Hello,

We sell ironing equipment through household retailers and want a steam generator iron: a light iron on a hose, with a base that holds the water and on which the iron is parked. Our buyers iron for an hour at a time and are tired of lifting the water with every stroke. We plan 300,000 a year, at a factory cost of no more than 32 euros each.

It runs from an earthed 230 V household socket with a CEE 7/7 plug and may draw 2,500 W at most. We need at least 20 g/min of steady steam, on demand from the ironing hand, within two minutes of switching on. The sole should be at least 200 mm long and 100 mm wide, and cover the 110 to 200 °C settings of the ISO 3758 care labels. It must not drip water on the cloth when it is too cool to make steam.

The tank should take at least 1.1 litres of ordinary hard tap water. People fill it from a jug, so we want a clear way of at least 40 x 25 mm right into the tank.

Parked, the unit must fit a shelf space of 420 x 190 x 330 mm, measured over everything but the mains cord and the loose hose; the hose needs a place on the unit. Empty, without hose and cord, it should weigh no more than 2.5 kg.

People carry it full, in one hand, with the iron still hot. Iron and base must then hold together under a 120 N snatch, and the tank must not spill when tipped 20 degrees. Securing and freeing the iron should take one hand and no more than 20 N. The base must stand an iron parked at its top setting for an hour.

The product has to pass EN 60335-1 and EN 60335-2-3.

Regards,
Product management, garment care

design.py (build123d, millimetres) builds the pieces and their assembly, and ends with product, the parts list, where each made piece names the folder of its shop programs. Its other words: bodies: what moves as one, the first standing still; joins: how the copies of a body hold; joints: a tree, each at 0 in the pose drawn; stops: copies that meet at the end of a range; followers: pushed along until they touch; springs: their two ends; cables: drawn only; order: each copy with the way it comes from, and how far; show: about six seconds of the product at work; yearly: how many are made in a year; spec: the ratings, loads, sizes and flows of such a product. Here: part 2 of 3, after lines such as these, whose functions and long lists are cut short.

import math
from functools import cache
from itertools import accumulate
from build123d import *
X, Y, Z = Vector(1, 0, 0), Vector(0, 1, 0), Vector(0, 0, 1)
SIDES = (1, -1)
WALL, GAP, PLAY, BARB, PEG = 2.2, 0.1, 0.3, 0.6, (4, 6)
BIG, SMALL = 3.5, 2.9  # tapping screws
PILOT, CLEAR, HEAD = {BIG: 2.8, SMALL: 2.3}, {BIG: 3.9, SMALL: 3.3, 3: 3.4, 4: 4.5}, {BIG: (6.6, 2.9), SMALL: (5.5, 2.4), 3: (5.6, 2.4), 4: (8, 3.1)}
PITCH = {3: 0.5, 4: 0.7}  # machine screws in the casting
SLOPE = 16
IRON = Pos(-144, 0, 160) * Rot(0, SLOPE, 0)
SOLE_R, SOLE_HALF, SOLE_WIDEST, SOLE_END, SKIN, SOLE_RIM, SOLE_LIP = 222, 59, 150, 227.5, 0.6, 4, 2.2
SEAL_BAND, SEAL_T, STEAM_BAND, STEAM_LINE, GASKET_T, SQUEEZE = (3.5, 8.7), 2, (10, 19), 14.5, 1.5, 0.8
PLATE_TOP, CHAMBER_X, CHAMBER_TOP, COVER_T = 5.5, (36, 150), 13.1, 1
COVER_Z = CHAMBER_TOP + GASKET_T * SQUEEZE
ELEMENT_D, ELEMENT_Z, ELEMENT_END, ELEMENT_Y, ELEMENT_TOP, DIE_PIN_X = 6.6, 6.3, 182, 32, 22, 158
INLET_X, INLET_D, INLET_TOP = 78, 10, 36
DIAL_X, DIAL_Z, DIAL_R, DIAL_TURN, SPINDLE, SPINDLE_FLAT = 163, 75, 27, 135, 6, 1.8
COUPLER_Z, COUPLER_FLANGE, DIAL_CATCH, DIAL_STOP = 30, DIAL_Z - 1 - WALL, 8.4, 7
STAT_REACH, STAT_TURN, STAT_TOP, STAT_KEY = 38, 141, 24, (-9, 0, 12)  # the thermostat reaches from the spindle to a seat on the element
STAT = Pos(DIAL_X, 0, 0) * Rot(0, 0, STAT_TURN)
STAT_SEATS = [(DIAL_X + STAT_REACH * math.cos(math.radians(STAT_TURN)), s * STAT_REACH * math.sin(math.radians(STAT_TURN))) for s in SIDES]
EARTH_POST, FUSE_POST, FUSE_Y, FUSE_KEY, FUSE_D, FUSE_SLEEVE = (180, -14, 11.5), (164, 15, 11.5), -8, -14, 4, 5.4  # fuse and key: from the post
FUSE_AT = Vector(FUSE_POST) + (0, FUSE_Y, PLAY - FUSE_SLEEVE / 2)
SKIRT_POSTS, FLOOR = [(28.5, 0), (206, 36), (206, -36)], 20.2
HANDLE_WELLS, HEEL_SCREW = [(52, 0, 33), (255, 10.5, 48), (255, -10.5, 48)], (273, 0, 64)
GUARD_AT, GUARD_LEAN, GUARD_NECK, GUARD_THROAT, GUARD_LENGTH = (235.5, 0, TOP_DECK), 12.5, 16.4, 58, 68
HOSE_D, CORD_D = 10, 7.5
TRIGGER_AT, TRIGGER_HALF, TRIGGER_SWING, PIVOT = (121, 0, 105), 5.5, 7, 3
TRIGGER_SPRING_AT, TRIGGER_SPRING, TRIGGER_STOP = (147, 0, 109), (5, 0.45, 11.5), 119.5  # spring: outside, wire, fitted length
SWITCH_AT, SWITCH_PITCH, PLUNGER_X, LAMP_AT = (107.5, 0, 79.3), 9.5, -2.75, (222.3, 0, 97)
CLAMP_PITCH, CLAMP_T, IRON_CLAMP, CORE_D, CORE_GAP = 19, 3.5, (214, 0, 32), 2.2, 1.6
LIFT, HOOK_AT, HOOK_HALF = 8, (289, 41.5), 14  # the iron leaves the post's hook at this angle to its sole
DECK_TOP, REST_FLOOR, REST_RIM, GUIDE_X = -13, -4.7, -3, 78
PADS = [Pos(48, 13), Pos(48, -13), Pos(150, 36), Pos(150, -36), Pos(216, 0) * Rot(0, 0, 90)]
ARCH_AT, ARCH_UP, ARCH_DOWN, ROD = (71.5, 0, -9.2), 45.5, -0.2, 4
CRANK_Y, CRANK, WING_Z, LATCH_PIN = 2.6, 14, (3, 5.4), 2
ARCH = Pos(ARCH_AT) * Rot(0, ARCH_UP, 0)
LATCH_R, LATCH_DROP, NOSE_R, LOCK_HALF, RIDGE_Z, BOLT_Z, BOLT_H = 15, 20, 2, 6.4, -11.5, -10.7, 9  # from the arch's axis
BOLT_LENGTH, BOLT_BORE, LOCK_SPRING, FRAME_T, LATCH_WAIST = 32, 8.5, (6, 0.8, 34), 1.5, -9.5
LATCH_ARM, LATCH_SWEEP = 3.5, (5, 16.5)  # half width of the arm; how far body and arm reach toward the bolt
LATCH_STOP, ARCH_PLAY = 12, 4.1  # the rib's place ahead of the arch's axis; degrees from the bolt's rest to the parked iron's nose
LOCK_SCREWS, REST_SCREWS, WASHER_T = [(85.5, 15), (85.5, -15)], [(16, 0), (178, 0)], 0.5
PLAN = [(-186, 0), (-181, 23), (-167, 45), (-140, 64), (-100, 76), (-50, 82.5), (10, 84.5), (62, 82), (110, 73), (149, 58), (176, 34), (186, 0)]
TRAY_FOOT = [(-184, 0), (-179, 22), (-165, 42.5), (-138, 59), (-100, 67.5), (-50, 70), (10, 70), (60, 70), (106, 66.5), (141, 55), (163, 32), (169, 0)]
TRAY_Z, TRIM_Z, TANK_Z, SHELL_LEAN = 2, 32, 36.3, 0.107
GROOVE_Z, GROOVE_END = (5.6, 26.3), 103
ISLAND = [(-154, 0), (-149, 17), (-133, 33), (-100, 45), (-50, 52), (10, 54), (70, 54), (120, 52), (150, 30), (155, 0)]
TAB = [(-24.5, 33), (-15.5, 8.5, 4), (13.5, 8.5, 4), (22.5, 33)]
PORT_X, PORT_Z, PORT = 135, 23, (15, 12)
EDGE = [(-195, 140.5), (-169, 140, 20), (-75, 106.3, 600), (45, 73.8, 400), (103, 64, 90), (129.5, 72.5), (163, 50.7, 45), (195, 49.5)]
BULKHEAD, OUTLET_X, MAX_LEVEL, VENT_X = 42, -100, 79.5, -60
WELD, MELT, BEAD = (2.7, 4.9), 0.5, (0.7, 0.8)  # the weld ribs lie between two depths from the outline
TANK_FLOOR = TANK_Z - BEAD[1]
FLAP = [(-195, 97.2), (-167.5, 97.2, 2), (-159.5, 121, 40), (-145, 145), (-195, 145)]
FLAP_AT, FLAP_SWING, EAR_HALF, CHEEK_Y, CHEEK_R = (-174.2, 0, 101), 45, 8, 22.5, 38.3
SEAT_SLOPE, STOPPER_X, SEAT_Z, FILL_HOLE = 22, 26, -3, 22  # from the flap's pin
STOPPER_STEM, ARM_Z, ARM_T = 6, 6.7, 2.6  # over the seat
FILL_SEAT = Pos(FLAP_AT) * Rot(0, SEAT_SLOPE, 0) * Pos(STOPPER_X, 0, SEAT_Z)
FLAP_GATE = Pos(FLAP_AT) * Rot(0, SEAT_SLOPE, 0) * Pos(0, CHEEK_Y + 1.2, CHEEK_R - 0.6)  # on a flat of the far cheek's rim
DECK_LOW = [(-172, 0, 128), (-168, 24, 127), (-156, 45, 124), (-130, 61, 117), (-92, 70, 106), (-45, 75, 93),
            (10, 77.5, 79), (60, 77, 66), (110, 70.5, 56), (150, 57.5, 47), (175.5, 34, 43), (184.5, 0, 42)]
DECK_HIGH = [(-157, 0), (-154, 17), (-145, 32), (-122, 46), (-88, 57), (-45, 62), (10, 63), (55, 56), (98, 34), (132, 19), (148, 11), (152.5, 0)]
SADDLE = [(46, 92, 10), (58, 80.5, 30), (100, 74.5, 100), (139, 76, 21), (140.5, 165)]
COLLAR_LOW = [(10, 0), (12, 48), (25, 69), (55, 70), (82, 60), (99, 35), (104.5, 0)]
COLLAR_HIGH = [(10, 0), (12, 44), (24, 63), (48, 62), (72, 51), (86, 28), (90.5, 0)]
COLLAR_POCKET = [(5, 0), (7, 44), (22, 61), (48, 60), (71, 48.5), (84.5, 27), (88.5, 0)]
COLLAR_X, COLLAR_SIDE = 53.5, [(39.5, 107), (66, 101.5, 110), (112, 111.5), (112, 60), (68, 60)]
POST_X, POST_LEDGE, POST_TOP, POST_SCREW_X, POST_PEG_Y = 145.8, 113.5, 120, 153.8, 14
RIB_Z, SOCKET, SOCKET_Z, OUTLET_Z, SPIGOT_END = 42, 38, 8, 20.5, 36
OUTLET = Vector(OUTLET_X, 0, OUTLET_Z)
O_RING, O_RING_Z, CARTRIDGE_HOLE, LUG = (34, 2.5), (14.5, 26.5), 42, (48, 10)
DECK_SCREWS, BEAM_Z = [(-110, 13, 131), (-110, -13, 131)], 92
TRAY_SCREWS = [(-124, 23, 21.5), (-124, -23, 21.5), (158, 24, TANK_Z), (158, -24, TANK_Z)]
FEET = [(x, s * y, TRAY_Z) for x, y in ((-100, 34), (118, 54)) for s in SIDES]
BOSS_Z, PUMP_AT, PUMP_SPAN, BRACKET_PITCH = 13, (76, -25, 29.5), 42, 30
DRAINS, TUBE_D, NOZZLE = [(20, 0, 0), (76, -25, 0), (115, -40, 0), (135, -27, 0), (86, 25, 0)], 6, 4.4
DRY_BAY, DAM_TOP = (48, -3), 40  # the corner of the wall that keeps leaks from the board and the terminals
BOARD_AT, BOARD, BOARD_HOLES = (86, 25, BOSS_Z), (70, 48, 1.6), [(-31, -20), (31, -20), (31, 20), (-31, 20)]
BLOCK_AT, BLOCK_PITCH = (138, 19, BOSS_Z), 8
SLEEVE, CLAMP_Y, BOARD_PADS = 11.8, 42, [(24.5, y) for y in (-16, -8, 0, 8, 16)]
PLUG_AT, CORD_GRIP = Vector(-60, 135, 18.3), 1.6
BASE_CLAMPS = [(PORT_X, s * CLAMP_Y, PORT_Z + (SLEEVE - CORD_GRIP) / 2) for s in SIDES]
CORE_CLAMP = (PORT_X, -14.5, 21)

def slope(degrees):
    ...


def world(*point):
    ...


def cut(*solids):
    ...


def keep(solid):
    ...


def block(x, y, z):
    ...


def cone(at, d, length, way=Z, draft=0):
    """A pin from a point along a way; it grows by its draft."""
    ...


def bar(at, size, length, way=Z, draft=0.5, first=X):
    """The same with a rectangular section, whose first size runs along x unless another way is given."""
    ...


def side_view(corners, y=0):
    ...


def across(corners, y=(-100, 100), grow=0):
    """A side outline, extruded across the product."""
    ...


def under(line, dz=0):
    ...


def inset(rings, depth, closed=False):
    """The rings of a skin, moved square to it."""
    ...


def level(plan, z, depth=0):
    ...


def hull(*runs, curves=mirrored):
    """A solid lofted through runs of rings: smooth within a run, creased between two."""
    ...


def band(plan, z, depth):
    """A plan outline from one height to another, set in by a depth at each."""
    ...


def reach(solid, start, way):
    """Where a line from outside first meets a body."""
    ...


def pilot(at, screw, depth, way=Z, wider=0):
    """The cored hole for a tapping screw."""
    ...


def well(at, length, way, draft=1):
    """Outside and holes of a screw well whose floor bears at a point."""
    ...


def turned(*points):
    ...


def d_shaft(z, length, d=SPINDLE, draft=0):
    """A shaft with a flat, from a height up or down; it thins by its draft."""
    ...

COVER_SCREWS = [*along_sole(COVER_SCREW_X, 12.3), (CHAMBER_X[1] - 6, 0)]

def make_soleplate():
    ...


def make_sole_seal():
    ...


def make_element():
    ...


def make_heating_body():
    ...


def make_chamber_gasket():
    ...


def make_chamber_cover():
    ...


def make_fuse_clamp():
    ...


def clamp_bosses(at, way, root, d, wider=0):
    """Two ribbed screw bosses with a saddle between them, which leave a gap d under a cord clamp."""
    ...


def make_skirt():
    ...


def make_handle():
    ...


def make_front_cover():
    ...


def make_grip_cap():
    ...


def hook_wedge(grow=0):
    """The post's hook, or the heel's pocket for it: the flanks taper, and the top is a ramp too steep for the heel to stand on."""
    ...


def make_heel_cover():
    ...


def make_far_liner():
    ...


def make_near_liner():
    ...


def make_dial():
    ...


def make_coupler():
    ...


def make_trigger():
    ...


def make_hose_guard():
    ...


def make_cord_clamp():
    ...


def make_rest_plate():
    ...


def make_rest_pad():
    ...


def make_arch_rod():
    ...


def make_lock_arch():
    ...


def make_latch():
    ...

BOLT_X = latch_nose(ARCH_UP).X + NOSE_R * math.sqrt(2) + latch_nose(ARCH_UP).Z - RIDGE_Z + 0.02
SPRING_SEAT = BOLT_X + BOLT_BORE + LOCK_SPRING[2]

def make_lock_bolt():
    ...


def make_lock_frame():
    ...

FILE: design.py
# ---- Base

def tray_form(depth=0, top=TRIM_Z):
    return hull([level(TRAY_FOOT, TRAY_Z + depth, depth * 0.8), level(PLAN, 23, 1.2 + depth * 1.05), level(PLAN, top, depth)])

def groove(grow=0):
    """The store for the hose: it opens toward each side."""
    def section(y):
        lean = (85 - abs(y)) * slope(0.55)
        low, high, end = GROOVE_Z[0] + lean, GROOVE_Z[1] - lean, GROOVE_END - 2 * lean
        return Wire(side_view([(-200, low), (end - 1, low, 3), (end + 0.5, high, 3), (-200, high)], y))
    if grow:
        end, high = GROOVE_END + grow, GROOVE_Z[1] + grow - 0.3
        return across([(-200, 0), (end + 0.5, 0), (end, high, 4), (-200, high)]) - band(ISLAND, (0, 30), (grow + 0.3, grow - 0.3))
    return Solid.make_loft([section(y) for y in (-100, 0, 100)], ruled=True) - band(ISLAND, (0, 30), (0, 0))


def port(side, grow=0, start=50):
    with BuildPart() as hole:
        with BuildSketch(Plane((PORT_X, side * start, PORT_Z), x_dir=X, z_dir=Y * side)):
            RectangleRounded(PORT[0] + 2 * grow, PORT[1] + 2 * grow, 4.5 + grow)
        extrude(amount=100 - start)
    return hole.solid()


BRACKETS = [Vector(PUMP_AT) + X * s * PUMP_SPAN / 2 for s in SIDES]
BRACKET_SCREWS = [(p.X, p.Y + s * BRACKET_PITCH / 2, BOSS_Z) for p in BRACKETS for s in SIDES]
BOARD_SCREWS = [(BOARD_AT[0] + x, BOARD_AT[1] + y, BOSS_Z) for x, y in BOARD_HOLES]
BLOCK_SCREWS = [(BLOCK_AT[0], BLOCK_AT[1] + s * BLOCK_PITCH * 2, BOSS_Z) for s in SIDES]


def tab_notch():
    return [across(TAB, sorted((s * 80.6, s * 100)), PLAY) for s in SIDES]


def dry_bay_wall():
    x, y = DRY_BAY
    with BuildPart() as wall:
        add([bar((x, y + 39.3, DAM_TOP), (1.3, 80), DAM_TOP - TRAY_Z - 1, -Z), bar((x + 70, y, DAM_TOP), (140, 1.3), DAM_TOP - TRAY_Z - 1, -Z)])
        keep(tray_form(1, TRIM_Z - 2.5) + block((0, 170), (-80, 80), (20, DAM_TOP)))
    return wall.solid()


def bayonet_hole():
    with BuildPart() as hole:
        with BuildSketch(Pos(OUTLET_X, 0, TRAY_Z - 1)):
            Circle(CARTRIDGE_HOLE / 2)
            Rectangle(LUG[0] + 1, LUG[1] + 1)
        extrude(amount=WALL + 2)
    return hole.solid()


def make_tray():
    floor, bosses = TRAY_Z + WALL, BRACKET_SCREWS + BOARD_SCREWS + BLOCK_SCREWS
    with BuildPart() as tray:
        add(tray_form())
        add([port(s, 2.3) & tray_form(-2) for s in SIDES])
        cut(tray_form(WALL, TRIM_Z + 0.5) - groove(WALL))
        add(dry_bay_wall())
        cut(groove())
        add([well(p, p[2] - floor + 1, -Z)[0] for p in TRAY_SCREWS])
        add([cone(p, 5.8, BOSS_Z - floor + 1, -Z, 1) for p in bosses])
        # The cartridge's lugs click in between these bumps
        add([cone((OUTLET_X + a * (LUG[1] / 2 + 1.6), b * (LUG[0] / 2 - 1.9), floor + GAP + BARB), 1.4, 1, -Z, 45) for a in SIDES for b in SIDES])
        add([*(clamp_bosses(p, 0, floor - 1, SLEEVE - CORD_GRIP) for p in BASE_CLAMPS), clamp_bosses(CORE_CLAMP, 0, floor - 1, CORE_GAP)])
        cut(*(hole for p in TRAY_SCREWS for hole in well(p, p[2], -Z)[1]), *(pilot(p, SMALL, BOSS_Z - floor, -Z) for p in bosses))
        cut(*(port(s) for s in SIDES), *tab_notch(), bayonet_hole(), *(cone(p, 5, 4) for p in FEET), *(cone(p, 3, 5) for p in DRAINS))
    return tray.part


def beside_water():
    return block((-200, BULKHEAD + 4), (-90, 90), (0, 50))


def make_trim():
    tip, foot = level(PLAN, 10, 0.5), level(PLAN, TRIM_Z)
    with BuildPart() as trim:  # the tabs' tips are chamfered, to lead the hose under them
        add(hull([level(PLAN, 8, 1.6), tip], [tip, foot], [foot, level(PLAN, TANK_Z, 0.2)]))
        cut(block((-200, 200), (-100, 100), (0, TRIM_Z)) - across(TAB), band(PLAN, (7, TRIM_Z), (2.5, 2.95)))
        add(band(PLAN, (TRIM_Z - 2, TRIM_Z + 1), (WALL + 0.4, WALL + 0.2)))
        rebate = (TANK_FLOOR - WALL, TANK_Z + 1)
        cut(band(PLAN, rebate, (2.8, 2.7)), band(PLAN, rebate, (1.8, 1.7)) & beside_water())
        cut(band(PLAN, (TRIM_Z - 3, TANK_Z), (4.3, 4.1)))
    return trim.part


@cache
def shell_form(depth=0):
    foot = ((35, WELD[0]), (48, 2.1 + 7 * SHELL_LEAN)) if depth else ((TANK_Z, 0.3), (41, 2.1))
    low, knee, high = (level(PLAN, z, d + depth) for z, d in (*foot, (145, 2.1 + 104 * SHELL_LEAN)))
    return hull([low, knee], [knee, high]) & under(EDGE, -depth * 1.05)


def weld_rib(low, high, bead=0):
    """The rib round the water, on the shell and on the floor; the hot plate melts a further MELT of each into a bead on both sides."""
    inside = lambda depth, end, z: band(PLAN, z, (depth, depth)) & block((-200, end), (-90, 90), z)
    return inside(WELD[0] - bead, BULKHEAD + WALL + bead, (low, high)) - inside(WELD[1] + bead, BULKHEAD - bead, (low - 1, high + 1))


def flap_ear():
    x, _, z = FLAP_AT
    return across([(x - 9, z - 7), (x + 3.4, z - 7), (x + 3.3, z + 1.5), (x - 9, z + 1.5)], (-EAR_HALF, EAR_HALF))


def fill_well(grow=0):
    """The recess that the flap shuts into. Its floor slopes to the fill hole, the only way into the tank."""
    front, rear = ((FILL_SEAT * Pos(u, 0, 0)).position for u in (-17.5, 16.5))
    with BuildPart() as recess:
        with BuildSketch(Plane.XY.offset(75)):
            with Locations((-160, 0)):
                Rectangle(80, 2 * (CHEEK_Y + 3.3 + grow))
        extrude(amount=75, taper=-0.6)
        keep(across([(-195, front.Z), (front.X, front.Z), (rear.X, rear.Z, 1), (-129.5, 100), (-129, 155), (-195, 155)], grow=grow))
        keep(band(PLAN, (74, 151), (10.75 - 2 * grow, 9.95 - 2 * grow)))
        add(across(FLAP, grow=grow))
    return recess.solid()


def fill_hole():
    """Two cones, so that each half of the mould forms one; the stopper's bead snaps past their throat."""
    r, flare = FILL_HOLE / 2, WALL * slope(SEAT_SLOPE + 3)
    return FILL_SEAT * Pos(0, 0, -WALL / 2) * turned((0, -WALL), (r + flare, -WALL), (r, 0), (r + flare, WALL), (0, WALL))


def post_tower(depth=0):
    return cone((POST_SCREW_X, 0, POST_TOP - WALL - depth), 10.8 - 1.6 * depth, 66 + 4 * depth, -Z, 1.5)

def tank_shell():
    x, _, z = FLAP_AT
    with BuildPart() as shell:
        add(shell_form())
        add([post_tower(), *(cone(p, 7, 14, -Z, 1) for p in DECK_SCREWS)])
        with BuildPart(mode=Mode.SUBTRACT):
            add(shell_form(WALL))
            cut(across([(BULKHEAD, TANK_Z), (BULKHEAD + WALL, TANK_Z), (BULKHEAD + WALL + 0.5, 90), (BULKHEAD - 0.5, 90)]), fill_well(WALL))
            cut(*(cone(p, 7, 25, Z, 1) for p in TRAY_SCREWS[2:]), cone((POST_SCREW_X, 0, RIB_Z), 14.4, 25, Z, 0.6))
            beam = Vector(DECK_SCREWS[0][0], 0, BEAM_Z)  # under the roof, where the deck's screws pull
            cut(bar(beam, (1.5, 130), 30, Z, 0.6) & cone(beam + (-5, 0, 75.1), 150, 10, X))
            for sx, sy, _ in TRAY_SCREWS[2:]:  # ribs lead the carrying load from the tower to the screws
                with BuildSketch(Plane.XY.offset(RIB_Z + 0.5)):
                    SlotCenterPoint(((POST_SCREW_X + 3 * sx) / 4, 0.6 * sy), (sx, sy), 1.7)
                extrude(amount=25, taper=-0.6, mode=Mode.SUBTRACT)
        cut(post_tower(WALL), cone((POST_SCREW_X, 0, POST_TOP), CLEAR[BIG], 6, -Z))
        cut(fill_well() - flap_ear(), fill_hole(), cone((VENT_X, 0, 95), 1.2, 15))
        trap = band(PLAN, (TANK_Z - 1, TANK_Z + 1), (1.5, 1.7)) - band(PLAN, (TANK_Z - 2, TANK_Z + 2), (WELD[0], WELD[0]))  # for the weld's bead
        cut(trap & beside_water())
        cut(across([(x - 1.75, z + 4), (x - 1.7, z - 1.7, 1.6), (x + 1.7, z - 1.7, 1.6), (x + 1.75, z + 4)], (-EAR_HALF - 1, EAR_HALF + 1)))
        cut(*(pilot(p, BIG, 11.6, -Z) for p in DECK_SCREWS), *(pilot(p, BIG, 16) for p in TRAY_SCREWS[2:]))
        mark = reach(shell_form(), (-200, 0.1, MAX_LEVEL), X).X  # the level mark
        cut(block((mark - 2, mark + 0.2), (-8, 8), (MAX_LEVEL - 0.6, MAX_LEVEL + 0.6)))
    return shell.part


def make_tank_shell():
    return tank_shell() + weld_rib(TANK_Z, TANK_Z + BEAD[1], BEAD[0])


def spigot_bore():
    return cone(OUTLET + X * SPIGOT_END, 2.5, SPIGOT_END - SOCKET / 2 + 1, -X, -0.55)


def tank_floor():
    z, r = TANK_FLOOR - WALL, SOCKET / 2
    with BuildPart() as floor:
        add(weld_rib(z, TANK_Z))
        add(band(PLAN, (z, TANK_FLOOR), (4, 4)) & block((-200, BULKHEAD + 1), (-90, 90), (0, 50)))
        add([cone(p, 7, z - p[2] + 1, Z, 1) for p in TRAY_SCREWS[:2]])
        add([cone(OUTLET, NOZZLE, SPIGOT_END - 4, X), cone(OUTLET + X * (SPIGOT_END - 4), NOZZLE + 0.8, 4, X, -8)])  # barbed spigot for a 4 mm tube
        with BuildSketch(Plane.YZ.offset(OUTLET_X + r)):  # draft for the slides that form it
            Polygon((-76, z), (0, z - 0.75), (76, z), align=None)
        extrude(amount=SPIGOT_END - r + 3, dir=X)
        with Locations((OUTLET_X, 0)):  # the cartridge's socket opens downward
            add(turned((0, SOCKET_Z), (r + WALL, SOCKET_Z), (r + WALL + 0.25, z + 1), (0, z + 1)))
            cut(turned((0, SOCKET_Z), (r + 0.9, SOCKET_Z), (r + 0.09, SOCKET_Z + 2.5), (r - 0.13, TANK_FLOOR), (0, TANK_FLOOR)))
        cut(spigot_bore(), *(pilot(p, BIG, 12) for p in TRAY_SCREWS[:2]))
    return floor.part


def make_tank_floor():
    return tank_floor() + weld_rib(TANK_FLOOR, TANK_Z, BEAD[0])


def deck_clearance():
    """The flap's top is cut back to swing under the deck's edge: well back in the middle, less at its corners."""
    middle, corners = (band(DECK_LOW, (131, 145), (depth, depth)) & block((-190, -140), (-half, half), (120, 150)) for depth, half in ((3.6, 31), (7, 40)))
    return middle + corners


def make_fill_flap():
    x, _, z = FLAP_AT
    with BuildPart() as flap:
        add(shell_form())
        with BuildPart():  # finger lip
            with BuildSketch(Plane.YZ.offset(-166.5)):
                with Locations((0, 133.3)):
                    SlotOverall(42, 16)
            extrude(amount=-10, taper=24)
            keep(band(PLAN, (120, 139.5), (8.2, 10.2)))
        cut(shell_form(WALL))
        keep(across(FLAP, grow=-0.4) & under(EDGE, -0.9))
        cut(across([(x - 6, z + 1.3), (x - 1, z - 3.6), (x - 6, z - 4)]), block((x - 6, x + 6), (-EAR_HALF - PLAY, EAR_HALF + PLAY), (z - 5, z + 3.6)))
        cut(deck_clearance())
        add(cone((x, -12, z), PIVOT, 24, Y))
        for s in SIDES:  # cheeks, whose tails stop against the deck
            with BuildPart():
                with BuildSketch(Plane.YZ.offset(x - 3)):
                    with Locations((s * (CHEEK_Y + 1.2), z + 20)):
                        Rectangle(2.4, 80)
                extrude(amount=50, taper=0.55)
                root = [(x, z - 4), (x + 6.3, z - 4), (x + 11.2, z + 33.8), (x + 9, z + 35.4), (x, z + 35.4)]
                add(across(root, sorted((s * (CHEEK_Y + 1), s * (CHEEK_Y + 6)))))
                keep(cone((x, -40, z), 2 * CHEEK_R, 80, Y) + across([(x + 30, z + 16.65), (x + 42, z + 11.65), (x + 42, z + 6), (x + 30, z + 4)]))
                keep(across([(x - 5, z - 2.5), (x + 4.5, z - 2.5), (x + 45, z - 2.5 - 40.5 * slope(SEAT_SLOPE - 1)), (x + 45, z + 45), (x - 5, z + 45)]))
                keep(band(PLAN, (80, 150), (8.4 - 10 * SHELL_LEAN, 8.4 + 60 * SHELL_LEAN)))
                cut(FLAP_GATE * across([(-10, -0.1), (0, 0), (10, -0.1), (0, 10)]))  # a flat on each rim keeps the gate's scar off the deck
        root = Vector(-STOPPER_X - 8, 0, ARM_Z + ARM_T / 2)
        with BuildPart():  # the ribbed arm that carries the stopper; the water runs past it on both sides
            add(FILL_SEAT * bar(root, (12.5, ARM_T + 0.6), 6 - root.X, X, -0.6, Y))
            add(FILL_SEAT * (bar(root, (2.2, 30), -root.X, X, -0.6, Y) & across([(root.X, root.Z), (-5, root.Z), (root.X, root.Z + 13)])))
            keep(shell_form(1))
        cut(FILL_SEAT * cone((0, 0, 0), STOPPER_STEM, 15))
    return flap.part


def make_fill_stopper():
    r, stem, top = FILL_HOLE / 2, STOPPER_STEM / 2, ARM_Z + ARM_T
    with BuildPart() as stopper:  # its waist seals in the fill hole, and its bead keeps the flap shut
        add(turned((0, 0), (r - 1.7, 0), (r - 1.5, -4), (r - 0.8, -4), (r + 0.6, -2), (r + 0.25, -WALL / 2), (r + 0.6, 0), (r + 2.5, 0), (r + 2.4, 2),
                   (stem + 2, 2), (stem + 1.8, ARM_Z), (stem, ARM_Z), (stem, top), (stem + 0.8, top), (stem + 0.8, top + 1), (stem - 0.8, top + 3.5), (0, top + 3.5)))
    return stopper.part


@cache
def deck_form(depth=0):
    """The deck without its lower edge and post top, or the room at a depth inside it."""
    start = world(-50, 0, DECK_TOP)
    knee = (46, start.Z - (46 - start.X) * slope(SLOPE), 10)
    side = [(start.X, start.Z), knee, *SADDLE[1:], (200, 165), (200, 20), (start.X, 20)]
    collar = inset([level(COLLAR_LOW, 70), level(COLLAR_HIGH, 110)], depth)
    with BuildPart() as form:
        add(hull(inset([DECK_LOW, level(DECK_HIGH, 153)], depth)))
        keep(across(side, grow=-depth))
        top = [f for f in form.faces() if f.geom_type != GeomType.BSPLINE and f.bounding_box().min.Z < 150]
        fillet([e for f in top for e in f.edges() if e.geom_type != GeomType.LINE and e.center().Z < 149], 3.5 - depth)
        with BuildPart():  # the collar round the heel of the soleplate
            add(hull(collar))
            step = across([(COLLAR_X + depth - 0.4, 60), (COLLAR_X + depth + 0.4, 102 - depth), (110, 99 - depth), (110, 60)])
            keep(step if depth else across(COLLAR_SIDE))
            cut(band(COLLAR_POCKET, (72, 112), (1.5 - depth, -depth)) - (step & IRON * block((150, 300), (-80, 80), (-60, DECK_TOP - GAP - depth))))
        cut(block((120, POST_X + depth), (-60, 60), (POST_LEDGE - depth, 170)), block((120, 200), (-60, 60), (POST_TOP - depth, 170)))
    return form.solid()


def deck_openings():
    x = world(ARCH_AT[0], 0, DECK_TOP).X
    return [block((x - 21, x + LATCH_SWEEP[0] + 1), (-9.3, 9.3), (105, 140)), block((x, x + LATCH_SWEEP[1]), (-LATCH_ARM - 0.6, LATCH_ARM + 0.6), (105, 140)),
            *(block((x - 13, x + 5.5), sorted((s * 49.5, s * 59)), (115, 140)) for s in SIDES),
            *(cone(world(*p, DECK_TOP - 2) - Z * 6, 4.4, 12) for p in LOCK_SCREWS + REST_SCREWS)]


def make_deck():
    with BuildPart() as deck:
        add(deck_form())
        cut(deck_form(WALL))
        cut(under(EDGE, GAP))
        add([well(p, 12, Z)[0] & IRON * block((0, 80), (-30, 30), (-40, DECK_TOP - 1)) for p in DECK_SCREWS])
        add([IRON * cone((*p, DECK_TOP - WALL - FRAME_T + WASHER_T), 7.5, FRAME_T, Z, 20) for p in REST_SCREWS])
        cut(*(hole for p in DECK_SCREWS for hole in well(p, 10, Z)[1]), *deck_openings())
        cut(cone((POST_SCREW_X, 0, POST_TOP), CLEAR[BIG], 3, -Z), *(cone((POST_SCREW_X - 2, s * POST_PEG_Y, POST_TOP), 3.2, 3, -Z) for s in SIDES))
    return deck.part


def post_cap_form(depth=0):
    form = hull(inset([DECK_LOW, level(DECK_HIGH, 153)], depth))
    return form & across([(POST_X, POST_TOP - 2 * depth), (POST_X + 0.3, 135.3), (165, 132), (165, POST_TOP - 2 * depth)], grow=-depth)


def make_post_cap():
    with BuildPart() as cap:
        add(post_cap_form())
        fillet(cap.faces().filter_by(GeomType.PLANE).sort_by(Axis.Z)[-1].edges(), 1.5)
        add(IRON * hook_wedge() & across([(130, POST_TOP - 2), (POST_X, POST_TOP - 2), (POST_X + 0.1, POST_TOP + 1), (POST_X + 2, POST_TOP + 1), (POST_X + 2, 134), (130, 134)]))
        cut(*(bar((POST_X - 3, 5.2 * k, POST_TOP + 4.5), (6, 2.8), 12, Z, 1) for k in (-1.5, -0.5, 0.5, 1.5)))  # cored to ribs
        with BuildPart(mode=Mode.SUBTRACT):
            add(post_cap_form(WALL))
            cut(cone((POST_SCREW_X, 0, POST_TOP), 7, 15, Z, 1))
        add([cone((POST_SCREW_X - 2, s * POST_PEG_Y, POST_TOP - 2), 2.95, 14.5, Z, 0.6) for s in SIDES])
        cut(pilot((POST_SCREW_X, 0, POST_TOP), BIG, 12.3))
    return cap.part


def make_board():
    with BuildPart() as board:
        with BuildSketch():
            Rectangle(*BOARD[:2])
            with Locations(*BOARD_HOLES):
                Circle(1.6, mode=Mode.SUBTRACT)
        extrude(amount=BOARD[2])
    return board.part


def make_ring(outer, bore, length):
    with BuildPart() as ring:
        with BuildSketch():
            Circle(outer / 2)
            Circle(bore / 2, mode=Mode.SUBTRACT)
        extrude(amount=length)
    return ring.part


def make_spring(outer, wire, length):
    return make_ring(outer, outer - 2 * wire, length)


# ---- Bought parts

def make_screw(d, length):
    r, h = HEAD[d][0] / 2, HEAD[d][1]
    with BuildPart() as screw:
        add(turned((0, -length), (0.1 * d, -length), (d / 2, 0.8 * d - length), (d / 2, 0), (r, 0), (r, 0.58 * h), (0.67 * r, h), (0, h)))
        with Locations((0, 0, h), Pos(0, 0, h) * Rot(0, 0, 90)):
            Box(d, 0.8, h, mode=Mode.SUBTRACT)
    return screw.part


def make_machine_screw(d, length):
    r, h = HEAD[d][0] / 2, HEAD[d][1]
    return turned((0, -length), (0.38 * d, -length), (d / 2, 0.12 * d - length), (d / 2, 0), (r, 0), (r, 0.45 * h), (0.6 * r, h), (0, h))


def make_thermostat():
    foot, (key, _, key_z) = (STAT_REACH, 0, COVER_Z + COVER_T), STAT_KEY
    with BuildPart() as stat:
        add([cone(foot, 11, STAT_TOP - foot[2]), block((key - 2, STAT_REACH), (-5.5, 5.5), (18.5, STAT_TOP)), cone((0, 0, STAT_TOP), 10, 5)])
        add([block((0, 6.3), (-14, 14), (21.6, 22.4)), cone((key, 0, key_z - 3), 3, 10)])  # tabs 6.3 x 0.8, and the locating leg
        cut(cone(foot, CLEAR[4], 15), cone((0, 0, 20), SPINDLE + GAP, 10))
    return stat.part


def make_steam_thermostat():
    with BuildPart() as stat:  # half-inch disc pattern on an M4 stud
        add(turned((0, -7), (1.5, -7), (2, -6.5), (2, 0), (5, 0), (5, 3), (8, 3), (8, 13), (0, 13)))
        add([block((x - 0.4, x + 0.4), (-2.4, 2.4), (13, 20)) for x in (-5, 5)])  # tabs 4.8 x 0.8
    return stat.part


def make_spindle():
    return cone((0, 0, 20), SPINDLE, COUPLER_Z - 20) + d_shaft(COUPLER_Z, 9)


def make_fuse():
    return cone((-5.5, 0, 0), FUSE_D, 11, X) + cone((-11, 0, 0), 1, 22, X)


def make_earth_tag():
    return cone((0, 0, 0), 7, 0.8) + block((0, 11), (-1.8, 1.8), (0, 0.8)) + cone((6, 0, 1.5), 3.2, 5, X) - cone((0, 0, 0), CLEAR[3], 1)


def make_inlet_valve():
    top = INLET_TOP - COVER_Z
    return turned((1.25, -5), (2.5, -5), (3.5, -2.7), (3, -2.7), (3, 3), (5.5, 3), (5.5, 12), (NOZZLE / 2, 12), (NOZZLE / 2, top - 4), (2.6, top - 4), (2, top), (1.25, top))


def make_grommet():
    r, low = INLET_D / 2 + 0.2, -GASKET_T  # squeezed 17% between cover and valve
    return turned((2.8, -2.6), (r + 0.8, -2.6), (r + 0.8, low + 0.3), (r, low + 0.3), (r, COVER_T), (r + 1.8, COVER_T), (r + 1.8, 3), (2.8, 3))


def make_switch():
    with BuildPart() as switch:  # subminiature pattern: holes at 9.5; it trips 8.4 above them
        add([block((-10, 10), (-3.2, 3.2), (-2.9, 7.3)), *(block((x - 0.3, x + 0.3), (-1, 1), (-6.5, -2.9)) for x in (-8, 0, 8))])
        cut(*(cone((s * SWITCH_PITCH / 2, -4, 0), 2.4, 8, Y) for s in SIDES), block((PLUNGER_X - 1.1, PLUNGER_X + 1.1), (-1.6, 1.6), (3, 7.3)))
    return switch.part


def make_plunger():
    return block((PLUNGER_X - 1, PLUNGER_X + 1), (-1.5, 1.5), (5, 9))


def make_lamp():
    return Rot(0, 90, 0) * turned((0, -2), (2.5, -1.7), (3.7, -1.5), (3.7, -1.15), (3, -1.15), (3, 2.85), (4, 2.85), (4, 9), (0, 9))


def make_pump():
    with BuildPart() as pump:
        add([block((-17, 17), (-15, 15), (-15, 15)), cone((-27, 0, 0), 14, 54, X), cone((-34, 0, 0), NOZZLE, 68, X)])
        add([cone((34 * s, 0, 0), NOZZLE + 0.8, 4, X * s, -8) for s in SIDES])  # barbs for 4 mm tube
        add([block((x - 0.4, x + 0.4), (-2.4, 2.4), (15, 22)) for x in (-6, 6)])  # tabs 4.8 x 0.8
        cut(cone((-38, 0, 0), 2.6, 76, X))
    return pump.part


def make_pump_bracket():
    drop = BOSS_Z - PUMP_AT[2]
    with BuildPart() as bracket:
        add([cone((-3.5, 0, 0), 21, 7, X), block((-3.5, 3.5), (-8, 8), (drop, 0)), block((-3.5, 3.5), (-19.5, 19.5), (drop, drop + 3))])
        cut(cone((-4, 0, 0), 13.5, 8, X), *(cone((0, s * BRACKET_PITCH / 2, drop), CLEAR[SMALL], 3) for s in SIDES))
    return bracket.part


def make_terminal_block():
    with BuildPart() as strip:
        add([block((-9, 9), (-12.5, 12.5), (0, 13)), block((-4, 4), (-20, 20), (0, 2))])
        cut(*(cone((-9, k * BLOCK_PITCH, 6), 3.5, 18, X) for k in (-1, 0, 1)), *(cone(Vector(p) - BLOCK_AT, CLEAR[SMALL], 2) for p in BLOCK_SCREWS))
    return strip.part


def make_cartridge():
    r, low, lug_z, top = SOCKET / 2 - 0.3, TRAY_Z + 0.3, TRAY_Z + WALL + GAP, 82
    with BuildPart() as cartridge:  # pushed in from below and turned a quarter; the resin in its room isn't drawn
        add([cone((0, 0, low), 2 * r, top - low), cone((0, 0, low), CARTRIDGE_HOLE - 1, SOCKET_Z - GAP - low)])
        add(block((-LUG[1] / 2, LUG[1] / 2), (-LUG[0] / 2, LUG[0] / 2), (lug_z, lug_z + 3)))
        cut(cone((0, 0, low), 30, 10) - block((-2, 2), (-15, 15), (low, low + 10)))  # finger grip
        for z, half, depth in (*((z, 1.7, r - O_RING[0] / 2) for z in O_RING_Z), (OUTLET_Z, 2, 2)):
            cut(turned((r - depth, z - half), (r, z - half), (r, z + half), (r - depth, z + half)))
        # Water enters at the tank's floor, rises through the resin, and goes down the middle tube to the groove between the O-rings
        cut(turned((0, OUTLET_Z - 2), (2.5, OUTLET_Z - 2), (2.5, top - 6), (4, top - 6), (4, 31), (r - 1.5, 31), (r - 1.5, top - 1.5), (0, top - 1.5)))
        cut(cone((-r, 0, OUTLET_Z), 3.5, 2 * r, X), *(cone((0, 10 * s, TANK_FLOOR + 2.5), 4, 10, Y * s) for s in SIDES))
    return cartridge.part


def make_o_ring():
    return Torus(sum(O_RING) / 2, O_RING[1] / 2)


def make_sleeve(bore):
    """Drawn with the waist that the clamp gives it and the cable in it."""
    r, waist = SLEEVE / 2, CORD_GRIP / 2 - 0.3
    return Rot(-90, 0, 0) * turned((bore / 2 - waist, 0), (r - waist, 0), (r - waist, 9), (r, 12), (r, 36), (bore / 2, 36), (bore / 2, 12), (bore / 2 - waist, 9))


def make_foot():
    return turned((0, -TRAY_Z), (6, -TRAY_Z), (7, 0), (2.5, 0), (2.5, WALL), (3.1, WALL), (2, 5), (0, 5))


def make_plug():
    with BuildPart() as plug:  # CEE 7/7
        add(Rot(0, 90, 0) * turned((0, 0), (18.3, 0), (18.3, 18), (12, 24), (9, 42), (5, 44), (5, 58), (0, 58)))
        add([cone((0, s * 9.5, 0), 4.8, 19, -X) for s in SIDES])
    return plug.part


FLIP = Rot(180, 0, 0)


def clamp_screws(place):
    return [place * Pos(s * CLAMP_PITCH / 2, 0, CLAMP_T) for s in SIDES]


if __name__ == "__main__":
    screw, small_screw, m3_screw, m4_screw = make_screw(BIG, 13), make_screw(SMALL, 9.5), make_machine_screw(3, 6), make_machine_screw(4, 10)

    clamp, pad, foot, bracket, o_ring = make_cord_clamp(), make_rest_pad(), make_foot(), make_pump_bracket(), make_o_ring()
    washer, clip = make_ring(7, 3.2, WASHER_T), make_ring(TUBE_D + 1, NOZZLE, 5)  # the clip is drawn with the end of the tube in it
    on_fuse, along_x = IRON * Pos(FUSE_AT), Rot(0, 90, 0)
    clips = [Pos(PUMP_AT) * Pos(29, 0, 0) * along_x, IRON * Pos(INLET_X, 0, INLET_TOP - 9),
             Pos(PUMP_AT) * Pos(-34, 0, 0) * along_x, Pos(OUTLET + X * (SPIGOT_END - 9)) * along_x]
    clamps = [IRON * Pos(IRON_CLAMP) * Rot(0, 0, 90), *map(Pos, BASE_CLAMPS), Pos(CORE_CLAMP)]
    on_dial, on_lock, on_cover = IRON * Pos(DIAL_X, 0, 0), IRON * Pos(ARCH_AT), IRON * Pos(INLET_X, 0, COVER_Z)
    assembly = Compound(children=[
        Location() * make_tray(),  # Tray-1
        Location() * make_trim(),  # Trim band-1
        Location() * make_tank_shell(),  # Tank shell-1
        Location() * make_tank_floor(),  # Tank floor-1
        Location() * make_fill_flap(),  # Fill flap-1
        FILL_SEAT * make_fill_stopper(),  # Fill stopper-1
        Location() * make_deck(),  # Deck-1
        Location() * make_post_cap(),  # Post cap-1
        IRON * make_rest_plate(),  # Rest plate-1
        *[IRON * place * Pos(0, 0, REST_FLOOR) * pad for place in PADS],  # Rest pad
        IRON * ARCH * make_arch_rod(),  # Arch rod-1
        IRON * ARCH * make_lock_arch(),  # Lock arch-1
        IRON * ARCH * make_latch(),  # Latch-1
        IRON * ARCH * Pos(0, 6, LATCH_WAIST) * Rot(90, 0, 0) * make_ring(LATCH_PIN, 1.2, 12),  # Latch pin-1
        on_lock * make_lock_frame(),  # Lock frame-1
        on_lock * Pos(BOLT_X, 0, 0) * make_lock_bolt(),  # Lock bolt-1
        on_lock * Pos(BOLT_X + BOLT_BORE, 0, BOLT_Z) * Rot(0, 90, 0) * make_spring(*LOCK_SPRING),  # Lock spring-1
        Pos(OUTLET_X, 0, 0) * make_cartridge(),  # Cartridge-1
        *[Pos(OUTLET_X, 0, z) * o_ring for z in O_RING_Z],  # O-ring
        Pos(PUMP_AT) * make_pump(),  # Pump-1
        *[Pos(p) * bracket for p in BRACKETS],  # Pump bracket
        *[place * clip for place in clips],  # Tube clip
        Pos(BOARD_AT) * make_board(),  # Control board-1
        Pos(BLOCK_AT) * make_terminal_block(),  # Terminal block-1
        Pos(PORT_X, 4 - CLAMP_Y, PORT_Z) * FLIP * make_sleeve(HOSE_D),  # Hose sleeve-1
        Pos(PORT_X, CLAMP_Y - 4, PORT_Z) * make_sleeve(CORD_D),  # Cord sleeve-1
        Pos(PLUG_AT) * make_plug(),  # Plug-1
        *[Pos(p) * foot for p in FEET],  # Foot
        IRON * make_soleplate(),  # Soleplate-1
        IRON * Pos(0, 0, SKIN) * make_sole_seal(),  # Sole seal-1
        IRON * make_heating_body(),  # Heating body-1
        IRON * make_element(),  # Element-1
        IRON * Pos(0, 0, COVER_Z - GASKET_T) * make_chamber_gasket(),  # Chamber gasket-1
        IRON * Pos(0, 0, COVER_Z) * make_chamber_cover(),  # Chamber cover-1
        on_cover * make_grommet(),  # Valve grommet-1
        on_cover * make_inlet_valve(),  # Inlet valve-1
        IRON * STAT * make_thermostat(),  # Thermostat-1
        IRON * Pos(*STAT_SEATS[1], COVER_Z + COVER_T) * make_steam_thermostat(),  # Steam thermostat-1
        on_dial * make_spindle(),  # Thermostat spindle-1
        on_fuse * make_fuse(),  # Thermal fuse-1
        on_fuse * Pos(-10, 0, 0) * along_x * make_ring(FUSE_SLEEVE, FUSE_D, 20),  # Fuse sleeve-1
        IRON * Pos(FUSE_POST) * make_fuse_clamp(),  # Fuse clamp-1
        IRON * Pos(EARTH_POST) * make_earth_tag(),  # Earth tag-1
        IRON * make_skirt(),  # Skirt-1
        IRON * make_handle(),  # Handle-1
        IRON * make_far_liner(),  # Far liner-1
        IRON * make_near_liner(),  # Near liner-1
        IRON * make_grip_cap(),  # Grip cap-1
        IRON * make_front_cover(),  # Front cover-1
        IRON * make_heel_cover(),  # Heel cover-1
        IRON * Pos(GUARD_AT) * Rot(0, GUARD_LEAN, 0) * make_hose_guard(),  # Hose guard-1
        on_dial * make_coupler(),  # Coupler-1
        on_dial * Pos(0, 0, DIAL_Z) * make_dial(),  # Dial-1
        IRON * make_trigger(),  # Trigger-1
        IRON * Pos(TRIGGER_SPRING_AT) * make_spring(*TRIGGER_SPRING),  # Trigger spring-1
        IRON * Pos(SWITCH_AT) * make_switch(),  # Microswitch-1
        IRON * Pos(SWITCH_AT) * make_plunger(),  # Switch plunger-1
        IRON * Pos(LAMP_AT) * make_lamp(),  # Lamp-1
        *[place * clamp for place in clamps],  # Cord clamp
        *[place * small_screw for p in clamps for place in clamp_screws(p)],  # Clamp screw
        *[IRON * Pos(x, y, COVER_Z + COVER_T) * m3_screw for x, y in COVER_SCREWS],  # Cover screw
        *[IRON * Pos(x, y, FLOOR) * m4_screw for x, y in SKIRT_POSTS],  # Skirt screw
        *[IRON * Pos(p) * Pos(0, 0, WALL) * screw for p in HANDLE_WELLS],  # Handle screw
        IRON * Pos(HEEL_SCREW) * Rot(0, 90, 0) * Pos(0, 0, WALL) * screw,  # Heel screw-1
        IRON * Pos(*STAT_SEATS[0], STAT_TOP) * make_machine_screw(4, 16),  # Thermostat screw-1
        IRON * Pos(FUSE_POST) * Pos(0, 0, COVER_T) * m3_screw,  # Fuse screw-1
        IRON * Pos(EARTH_POST) * Pos(0, 0, 0.8) * make_ring(6, 3.2, 0.4),  # Lock washer-1
        IRON * Pos(EARTH_POST) * Pos(0, 0, 1.2) * m3_screw,  # Earth screw-1
        *[IRON * Pos(x, y, DECK_TOP - WALL - FRAME_T) * FLIP * small_screw for x, y in LOCK_SCREWS + REST_SCREWS],  # Rest screw
        *[IRON * Pos(x, y, DECK_TOP - WALL - FRAME_T) * washer for x, y in REST_SCREWS],  # Rest washer
        *[Pos(x, y, z + WALL) * screw for x, y, z in DECK_SCREWS],  # Deck screw
        Pos(POST_SCREW_X, 0, POST_TOP - 2 * WALL) * FLIP * screw,  # Post screw-1
        *[Pos(x, y, z - WALL) * FLIP * screw for x, y, z in TRAY_SCREWS],  # Tray screw
        *[Pos(x, y, z + 3) * small_screw for x, y, z in BRACKET_SCREWS],  # Pump screw
        *[Pos(x, y, z + BOARD[2]) * small_screw for x, y, z in BOARD_SCREWS],  # Board screw
        *[Pos(x, y, z + 2) * small_screw for x, y, z in BLOCK_SCREWS],  # Block screw
    ])


def made(name, material, finish, **more):
    return {name: {"folder": name.lower().replace(" ", "_"), "material": material, "finish": finish, **more}}


def bought(name, what, material, finish, grams, **more):
    return {name: {"bought": what, "material": material, "finish": finish, "grams": grams, **more}}


def joint(name, kind, on, moves, at, axis, low, high, **more):
    return {"name": name, "type": kind, "on": on, "moves": moves, "at": at, "axis": axis, "range": [low, high], **more}


def copies(name, *numbers):
    return [f"{name}-{k}" for k in (range(1, numbers[0] + 1) if len(numbers) == 1 else numbers)]


def ones(*names):
    return [f"{name}-1" for name in names]


def tilted(way):
    return Vector(way).rotate(Axis.Y, SLOPE)


def put(what, way=None, travel=40, **more):
    return {"put": [what] if isinstance(what, str) else what, **({"from": way, "travel": travel} if way else {}), **more}


def cable(d, colour, base=(), iron=()):
    """A lead through points of the base, and on through points of the iron."""
    points = [*(("base", Vector(p)) for p in base), *(("iron", world(*p)) for p in iron)]
    line = [points[0][1], *(at for _, at in points), points[-1][1]]
    return {"d": d, "finish": colour, "through": [[body, at, (line[k + 2] - line[k]).normalized()] for k, (body, at) in enumerate(points)]}


def pole(k, side):
    return Vector(BLOCK_AT) + (9 * side, k * BLOCK_PITCH, 6)


def out_of_dry_bay(k):
    """A core's way over the wall and under the clamp, where the four lie side by side; the water tube passes beside it."""
    at = Vector(CORE_CLAMP) + (2.6 * k + 1.3, 0, -CORE_GAP / 2)
    return [(at.X - 3, DRY_BAY[1] + 5, DAM_TOP), (at.X, DRY_BAY[1] - 2.5, DAM_TOP), at + (0, 8, 3), at + Y * 4, at - Y * 5]


def into_iron(k):
    """The same in the iron, where the braid's tail is clamped with the cores."""
    at = Vector(IRON_CLAMP) + (0, 2.6 * k + 1.3, -CORE_GAP / 2)
    return [HOSE_IRON, at + (17, 0, 5), at + X * 5, at - X * 6]


def element_pin(side):
    return ELEMENT_END, side * ELEMENT_Y, ELEMENT_TOP + 7


WHITE, NAVY, BLUE, SMOKE, BLACK = "#f1f1f5 plastic", "#2c3156 plastic", "#363d70 plastic", "#151b2e plastic", "black plastic"
LIVE, NEUTRAL, EARTH, TUBE, STEEL = "brown plastic", "blue plastic", "#9ac020 plastic", "#e8e4dc plastic", "stainless steel"
UP, DOWN, AFT, OFF = tilted(Z), tilted(-Z), tilted(X), tilted((-X).rotate(Axis.Y, LIFT))
ARCH_SWING, LOCK_AT = ARCH_UP - ARCH_DOWN, Vector(ARCH_AT) + Z * BOLT_Z
HOSE_BASE, CORD_BASE, HOSE_IRON = (PORT_X, 6 - CLAMP_Y, PORT_Z), (PORT_X, CLAMP_Y - 6, PORT_Z), (237, 0, 54)
PAD_TRIGGER, PAD_PUMP_A, PAD_PUMP_B, PAD_N, PAD_L = (Vector(BOARD_AT) + (x, y, BOARD[2]) for x, y in BOARD_PADS)
CORES = ((-1, LIVE), (0, NEUTRAL), (1, EARTH))
HOSE_RUN = [(PORT_X, -56, PORT_Z), (PORT_X, -72, PORT_Z), (150, -83, 20), (176, -70, 13), (194, -25, 6), (185, 60, 5), (120, 150, 5), (-70, 190, 5),
            (-120, 260, 5), (-30, 320, 5), (120, 280, 8), (170, 200, 70), (138, 140, 190), (160, 85, 290), (163, 30, 318)]
HOSE_IN_IRON = [*(Vector(GUARD_AT) + (Z * z).rotate(Axis.Y, GUARD_LEAN) for z in (72, 55, 28, 0)),
                (237, 0, 112), (240, 0, 70)]
SUPPLY_TAB, HEAT_TAB = ((STAT * Pos(3, 14 * s, 22)).position for s in SIDES)
STEAM_TABS = [Vector(*STAT_SEATS[1], COVER_Z + COVER_T) + (5 * s, 0, 19) for s in SIDES]
THERMOSTAT = "adjustable bimetal thermostat 250 V 16 A, 70 to 200 C, with friction spindle"
MICROSWITCH = "subminiature microswitch 250 V 3 A"
SCREWS = {"TAPPING 3.5x13": ("Handle", "Heel", "Deck", "Post", "Tray"), "TAPPING 2.9x9.5": ("Clamp", "Rest", "Pump", "Board", "Block"),
          "ISO7045 M3x6": ("Cover", "Fuse", "Earth"), "ISO7045 M4x10": ("Skirt",), "ISO7045 M4x16": ("Thermostat",)}

product = {
    "name": "Steam generator iron",
    "yearly": 300000,
    "pieces": {
        **made("Tray", "PP V0", WHITE),
        **made("Trim band", "PP", NAVY),
        **made("Tank shell", "ABS", SMOKE, set=True),  # the clear grade (MABS), tinted so that the level shows, like floor and flap
        **made("Tank floor", "ABS", SMOKE, set=True),
        **made("Fill flap", "ABS", "#20394a plastic"),
        **made("Fill stopper", "silicone", "grey rubber"),  # 50 Shore A
        **made("Deck", "PP", WHITE),
        **made("Post cap", "PA6-GF30", WHITE),
        **made("Rest plate", "PA6-GF30", WHITE),
        **made("Rest pad", "silicone", "black rubber"),
        **made("Arch rod", "stainless steel 304", STEEL),  # hard drawn: it yields at 650 MPa
        **made("Lock arch", "PA6-GF30", BLUE),
        **made("Latch", "PA6-GF30", BLACK),
        **made("Lock frame", "PA6-GF30", BLACK),
        **made("Lock bolt", "acetal (POM)", WHITE),
        **made("Lock spring", "spring steel", "steel"),
        **made("Control board", "FR4", "green"),
        **made("Cord clamp", "PA6-GF30", BLACK),
        **made("Soleplate", "stainless steel 304", "polished stainless steel", set=True),
        **made("Sole seal", "silicone", "red rubber"),  # 30 Shore A, like the gasket
        **made("Heating body", "aluminium A380", "dark grey paint"),
        **made("Chamber gasket", "silicone", "red rubber"),
        **made("Chamber cover", "aluminium 5052-H32", "aluminium"),
        **made("Fuse clamp", "stainless steel 304", STEEL),
        **made("Skirt", "melamine", "#e9e9ec plastic"),
        **made("Handle", "PP", WHITE),
        **made("Far liner", "PP", NAVY),
        **made("Near liner", "PP", NAVY),
        **made("Grip cap", "PP", "#464c78 plastic"),
        **made("Front cover", "PP", WHITE),
        **made("Heel cover", "PP V0", WHITE),
        **made("Hose guard", "TPE", BLUE),
        **made("Coupler", "PBT-GF30", BLACK),
        **made("Dial", "ABS", WHITE),
        **made("Trigger", "acetal (POM)", WHITE),
        **made("Trigger spring", "spring steel", "steel"),
        **bought("Element", "tubular heating element 230 V 2200 W, cold ends 25 mm", "stainless steel", "steel", 50),
        **bought("Thermostat", THERMOSTAT, "steel", "steel", 20),
        **bought("Thermostat spindle", THERMOSTAT, "brass", "brass", 4),
        **bought("Steam thermostat", "bimetal disc thermostat 250 V 10 A on M4 stud, closes at 160 C, opens at 145 C", "steel", "steel", 7,
                 threads=[{"male": True, "d": 4, "pitch": PITCH[4], "from": [0, 0, 0], "to": [0, 0, -7]}]),
        **bought("Thermal fuse", "thermal fuse 250 V 16 A 257 C", "brass", "nickel", 1),
        **bought("Fuse sleeve", "silicone sleeving 4 x 5.4", "silicone", "white rubber", 0.3),
        **bought("Earth tag", "earth ring terminal M3, nickel-plated", "brass", "nickel", 0.6),
        **bought("Lock washer", "toothed lock washer DIN 6798 A 3.2, stainless A2", "stainless steel 304", STEEL, 0.06),
        **bought("Inlet valve", "ball check valve for 4 mm tube, 6 bar", "stainless steel 304", STEEL, 6),
        **bought("Valve grommet", "silicone grommet 10 x 6", "silicone", "red rubber", 1),
        **bought("Microswitch", MICROSWITCH, "PBT", BLACK, 2),
        **bought("Switch plunger", MICROSWITCH, "PBT", "red plastic", 0.1),
        **bought("Lamp", "neon indicator lamp 230 V 0.3 W with resistor and lens", "PC", "#8088b0 plastic", 2),
        **bought("Pump", "solenoid pump 230 V 20 W 5.2 bar with check valves and thermal protector", "PPS", BLACK, 140),
        **bought("Pump bracket", "rubber pump bracket with steel bushes", "rubber EPDM", "black rubber", 5),
        **bought("Tube clip", "ear clip for 6 mm tube", "stainless steel 304", STEEL, 0.4),
        **bought("Latch pin", "spring pin ISO 8752 2 x 12, stainless A2", "stainless steel 304", STEEL, 0.2),
        **bought("Terminal block", "terminal block 3 poles 450 V 16 A", "PA6", "white plastic", 10),
        **bought("Cartridge", "anti-scale resin cartridge with outlet screen", "PP", "white plastic", 70),
        **bought("O-ring", "O-ring 34 x 2.5 EPDM", "rubber EPDM", "black rubber", 0.6),
        **bought("Foot", "push-in rubber foot 14 x 2", "rubber EPDM", "grey rubber", 0.5),
        **bought("Hose sleeve", "rubber cord sleeve 10 mm", "rubber EPDM", "#e6e4d4 plastic", 1),
        **bought("Cord sleeve", "rubber cord sleeve 7.5 mm", "rubber EPDM", "#e6e4d4 plastic", 2),
        **bought("Plug", "mains plug CEE 7/7 16 A on 3 x 1.0 mm2 cord", "PVC", "white plastic", 45),
        "Rest washer": {"bought": "ISO7089 M3"},
        **{f"{name} screw": {"bought": size} for size, names in SCREWS.items() for name in names}},
    "bodies": {
        "base": ["Tray-1"],
        "iron": [*ones("Soleplate", "Sole seal", "Heating body", "Element", "Chamber gasket", "Chamber cover", "Valve grommet", "Inlet valve",
                       "Thermostat", "Steam thermostat", "Thermal fuse", "Fuse sleeve", "Fuse clamp", "Earth tag", "Lock washer", "Skirt", "Handle", "Far liner", "Near liner",
                       "Grip cap", "Front cover", "Heel cover", "Hose guard", "Trigger spring", "Microswitch", "Lamp", "Cord clamp",
                       "Heel screw", "Thermostat screw", "Fuse screw", "Earth screw"), "Tube clip-2",
                 *copies("Cover screw", len(COVER_SCREWS)), *copies("Clamp screw", 2), *copies("Skirt screw", 3), *copies("Handle screw", 3)],
        "dial": ones("Dial", "Coupler", "Thermostat spindle"), "trigger": ["Trigger-1"], "plunger": ["Switch plunger-1"],
        "arch": ones("Arch rod", "Lock arch", "Latch", "Latch pin"), "bolt": ["Lock bolt-1"], "flap": ones("Fill flap", "Fill stopper")},
    "joins": [
        *([*ones(a, b), how] for a, b, how in (
            ("Soleplate", "Heating body", "glue"),  # bedded in heat-conducting silicone over the whole face inside the steam groove
            ("Heating body", "Element", "overmould"), ("Soleplate", "Heating body", "crimp"), ("Valve grommet", "Chamber cover", "snap"),
            ("Inlet valve", "Valve grommet", "snap"), ("Far liner", "Handle", "snap"), ("Near liner", "Handle", "snap"),
            ("Grip cap", "Handle", "snap"), ("Front cover", "Handle", "snap"), ("Hose guard", "Handle", "snap"), ("Dial", "Coupler", "snap"),
            ("Lock arch", "Arch rod", "overmould"), ("Latch pin", "Latch", "press"), ("Latch pin", "Arch rod", "press"),
            ("Tank floor", "Tank shell", "weld"),  # on a hot plate
            ("Fill stopper", "Fill flap", "snap"), ("Cartridge", "Tray", "snap"), ("Fuse sleeve", "Thermal fuse", "press"))),
        *([c, other, how] for c in copies("O-ring", 2) for other, how in (("Tank floor-1", "press"), ("Cartridge-1", "snap"))),
        *([c, "Rest plate-1", "snap"] for c in copies("Rest pad", len(PADS))),
        *([c, "Tray-1", "snap"] for c in copies("Foot", 4)),
        *([c, on, "crimp"] for c, on in zip(copies("Tube clip", 4), ones("Pump", "Inlet valve", "Pump", "Tank floor"))),
        *([c, "Pump-1", "press"] for c in copies("Pump bracket", 2))],
    "joints": [
        joint("lock", "hinge", "base", "arch", world(*ARCH_AT), -Y, -ARCH_PLAY, ARCH_SWING, holds_by=ones("Lock bolt", "Latch")),
        joint("bolt", "slide", "base", "bolt", world(LOCK_AT + X * (BOLT_X + 10)), AFT, 0, 5.6),
        # The iron is free in the hand, on its hose; the slide is the way that it leaves the post's hook
        joint("lift", "slide", "base", "iron", world(SOLE_WIDEST, 0, 0), OFF, 0, 280, after={"lock": ARCH_SWING}, loose=True),
        joint("heat", "hinge", "iron", "dial", world(DIAL_X, 0, DIAL_Z), UP, -DIAL_TURN, DIAL_TURN, holds_by=ones("Thermostat spindle", "Thermostat")),
        joint("steam", "hinge", "iron", "trigger", world(*TRIGGER_AT), -Y, 0, TRIGGER_SWING),
        joint("switch", "slide", "iron", "plunger", world(Vector(SWITCH_AT) + (PLUNGER_X, 0, 7)), DOWN, 0, 1.7),
        joint("fill", "hinge", "base", "flap", FLAP_AT, -Y, 0, FLAP_SWING, holds_by=ones("Fill stopper", "Tank shell"))],

    "stops": [{"joint": name, "at": at, "between": ones(a, b)} for name, at, a, b in (
        ("lock", -ARCH_PLAY, "Lock arch", "Handle"), ("lock", ARCH_SWING, "Lock arch", "Deck"), ("bolt", 0, "Lock bolt", "Lock frame"),
        ("heat", DIAL_TURN, "Dial", "Near liner"), ("heat", -DIAL_TURN, "Dial", "Far liner"),
        ("steam", 0, "Trigger", "Far liner"), ("steam", TRIGGER_SWING, "Trigger", "Far liner"),
        ("fill", 0, "Fill flap", "Tank shell"), ("fill", FLAP_SWING, "Fill flap", "Deck"))],
    "followers": [{"joint": "bolt", "between": ones("Lock bolt", "Latch"), "toward": -1},
                  {"joint": "switch", "between": ones("Switch plunger", "Trigger"), "toward": -1}],
    "springs": [
        {"copy": "Lock spring-1", "from": ["base", world(LOCK_AT + X * SPRING_SEAT)], "to": ["bolt", world(LOCK_AT + X * (BOLT_X + BOLT_BORE))]},
        {"copy": "Trigger spring-1", "from": ["iron", world(Vector(TRIGGER_SPRING_AT) + Z * TRIGGER_SPRING[2])], "to": ["trigger", world(*TRIGGER_SPRING_AT)]}],
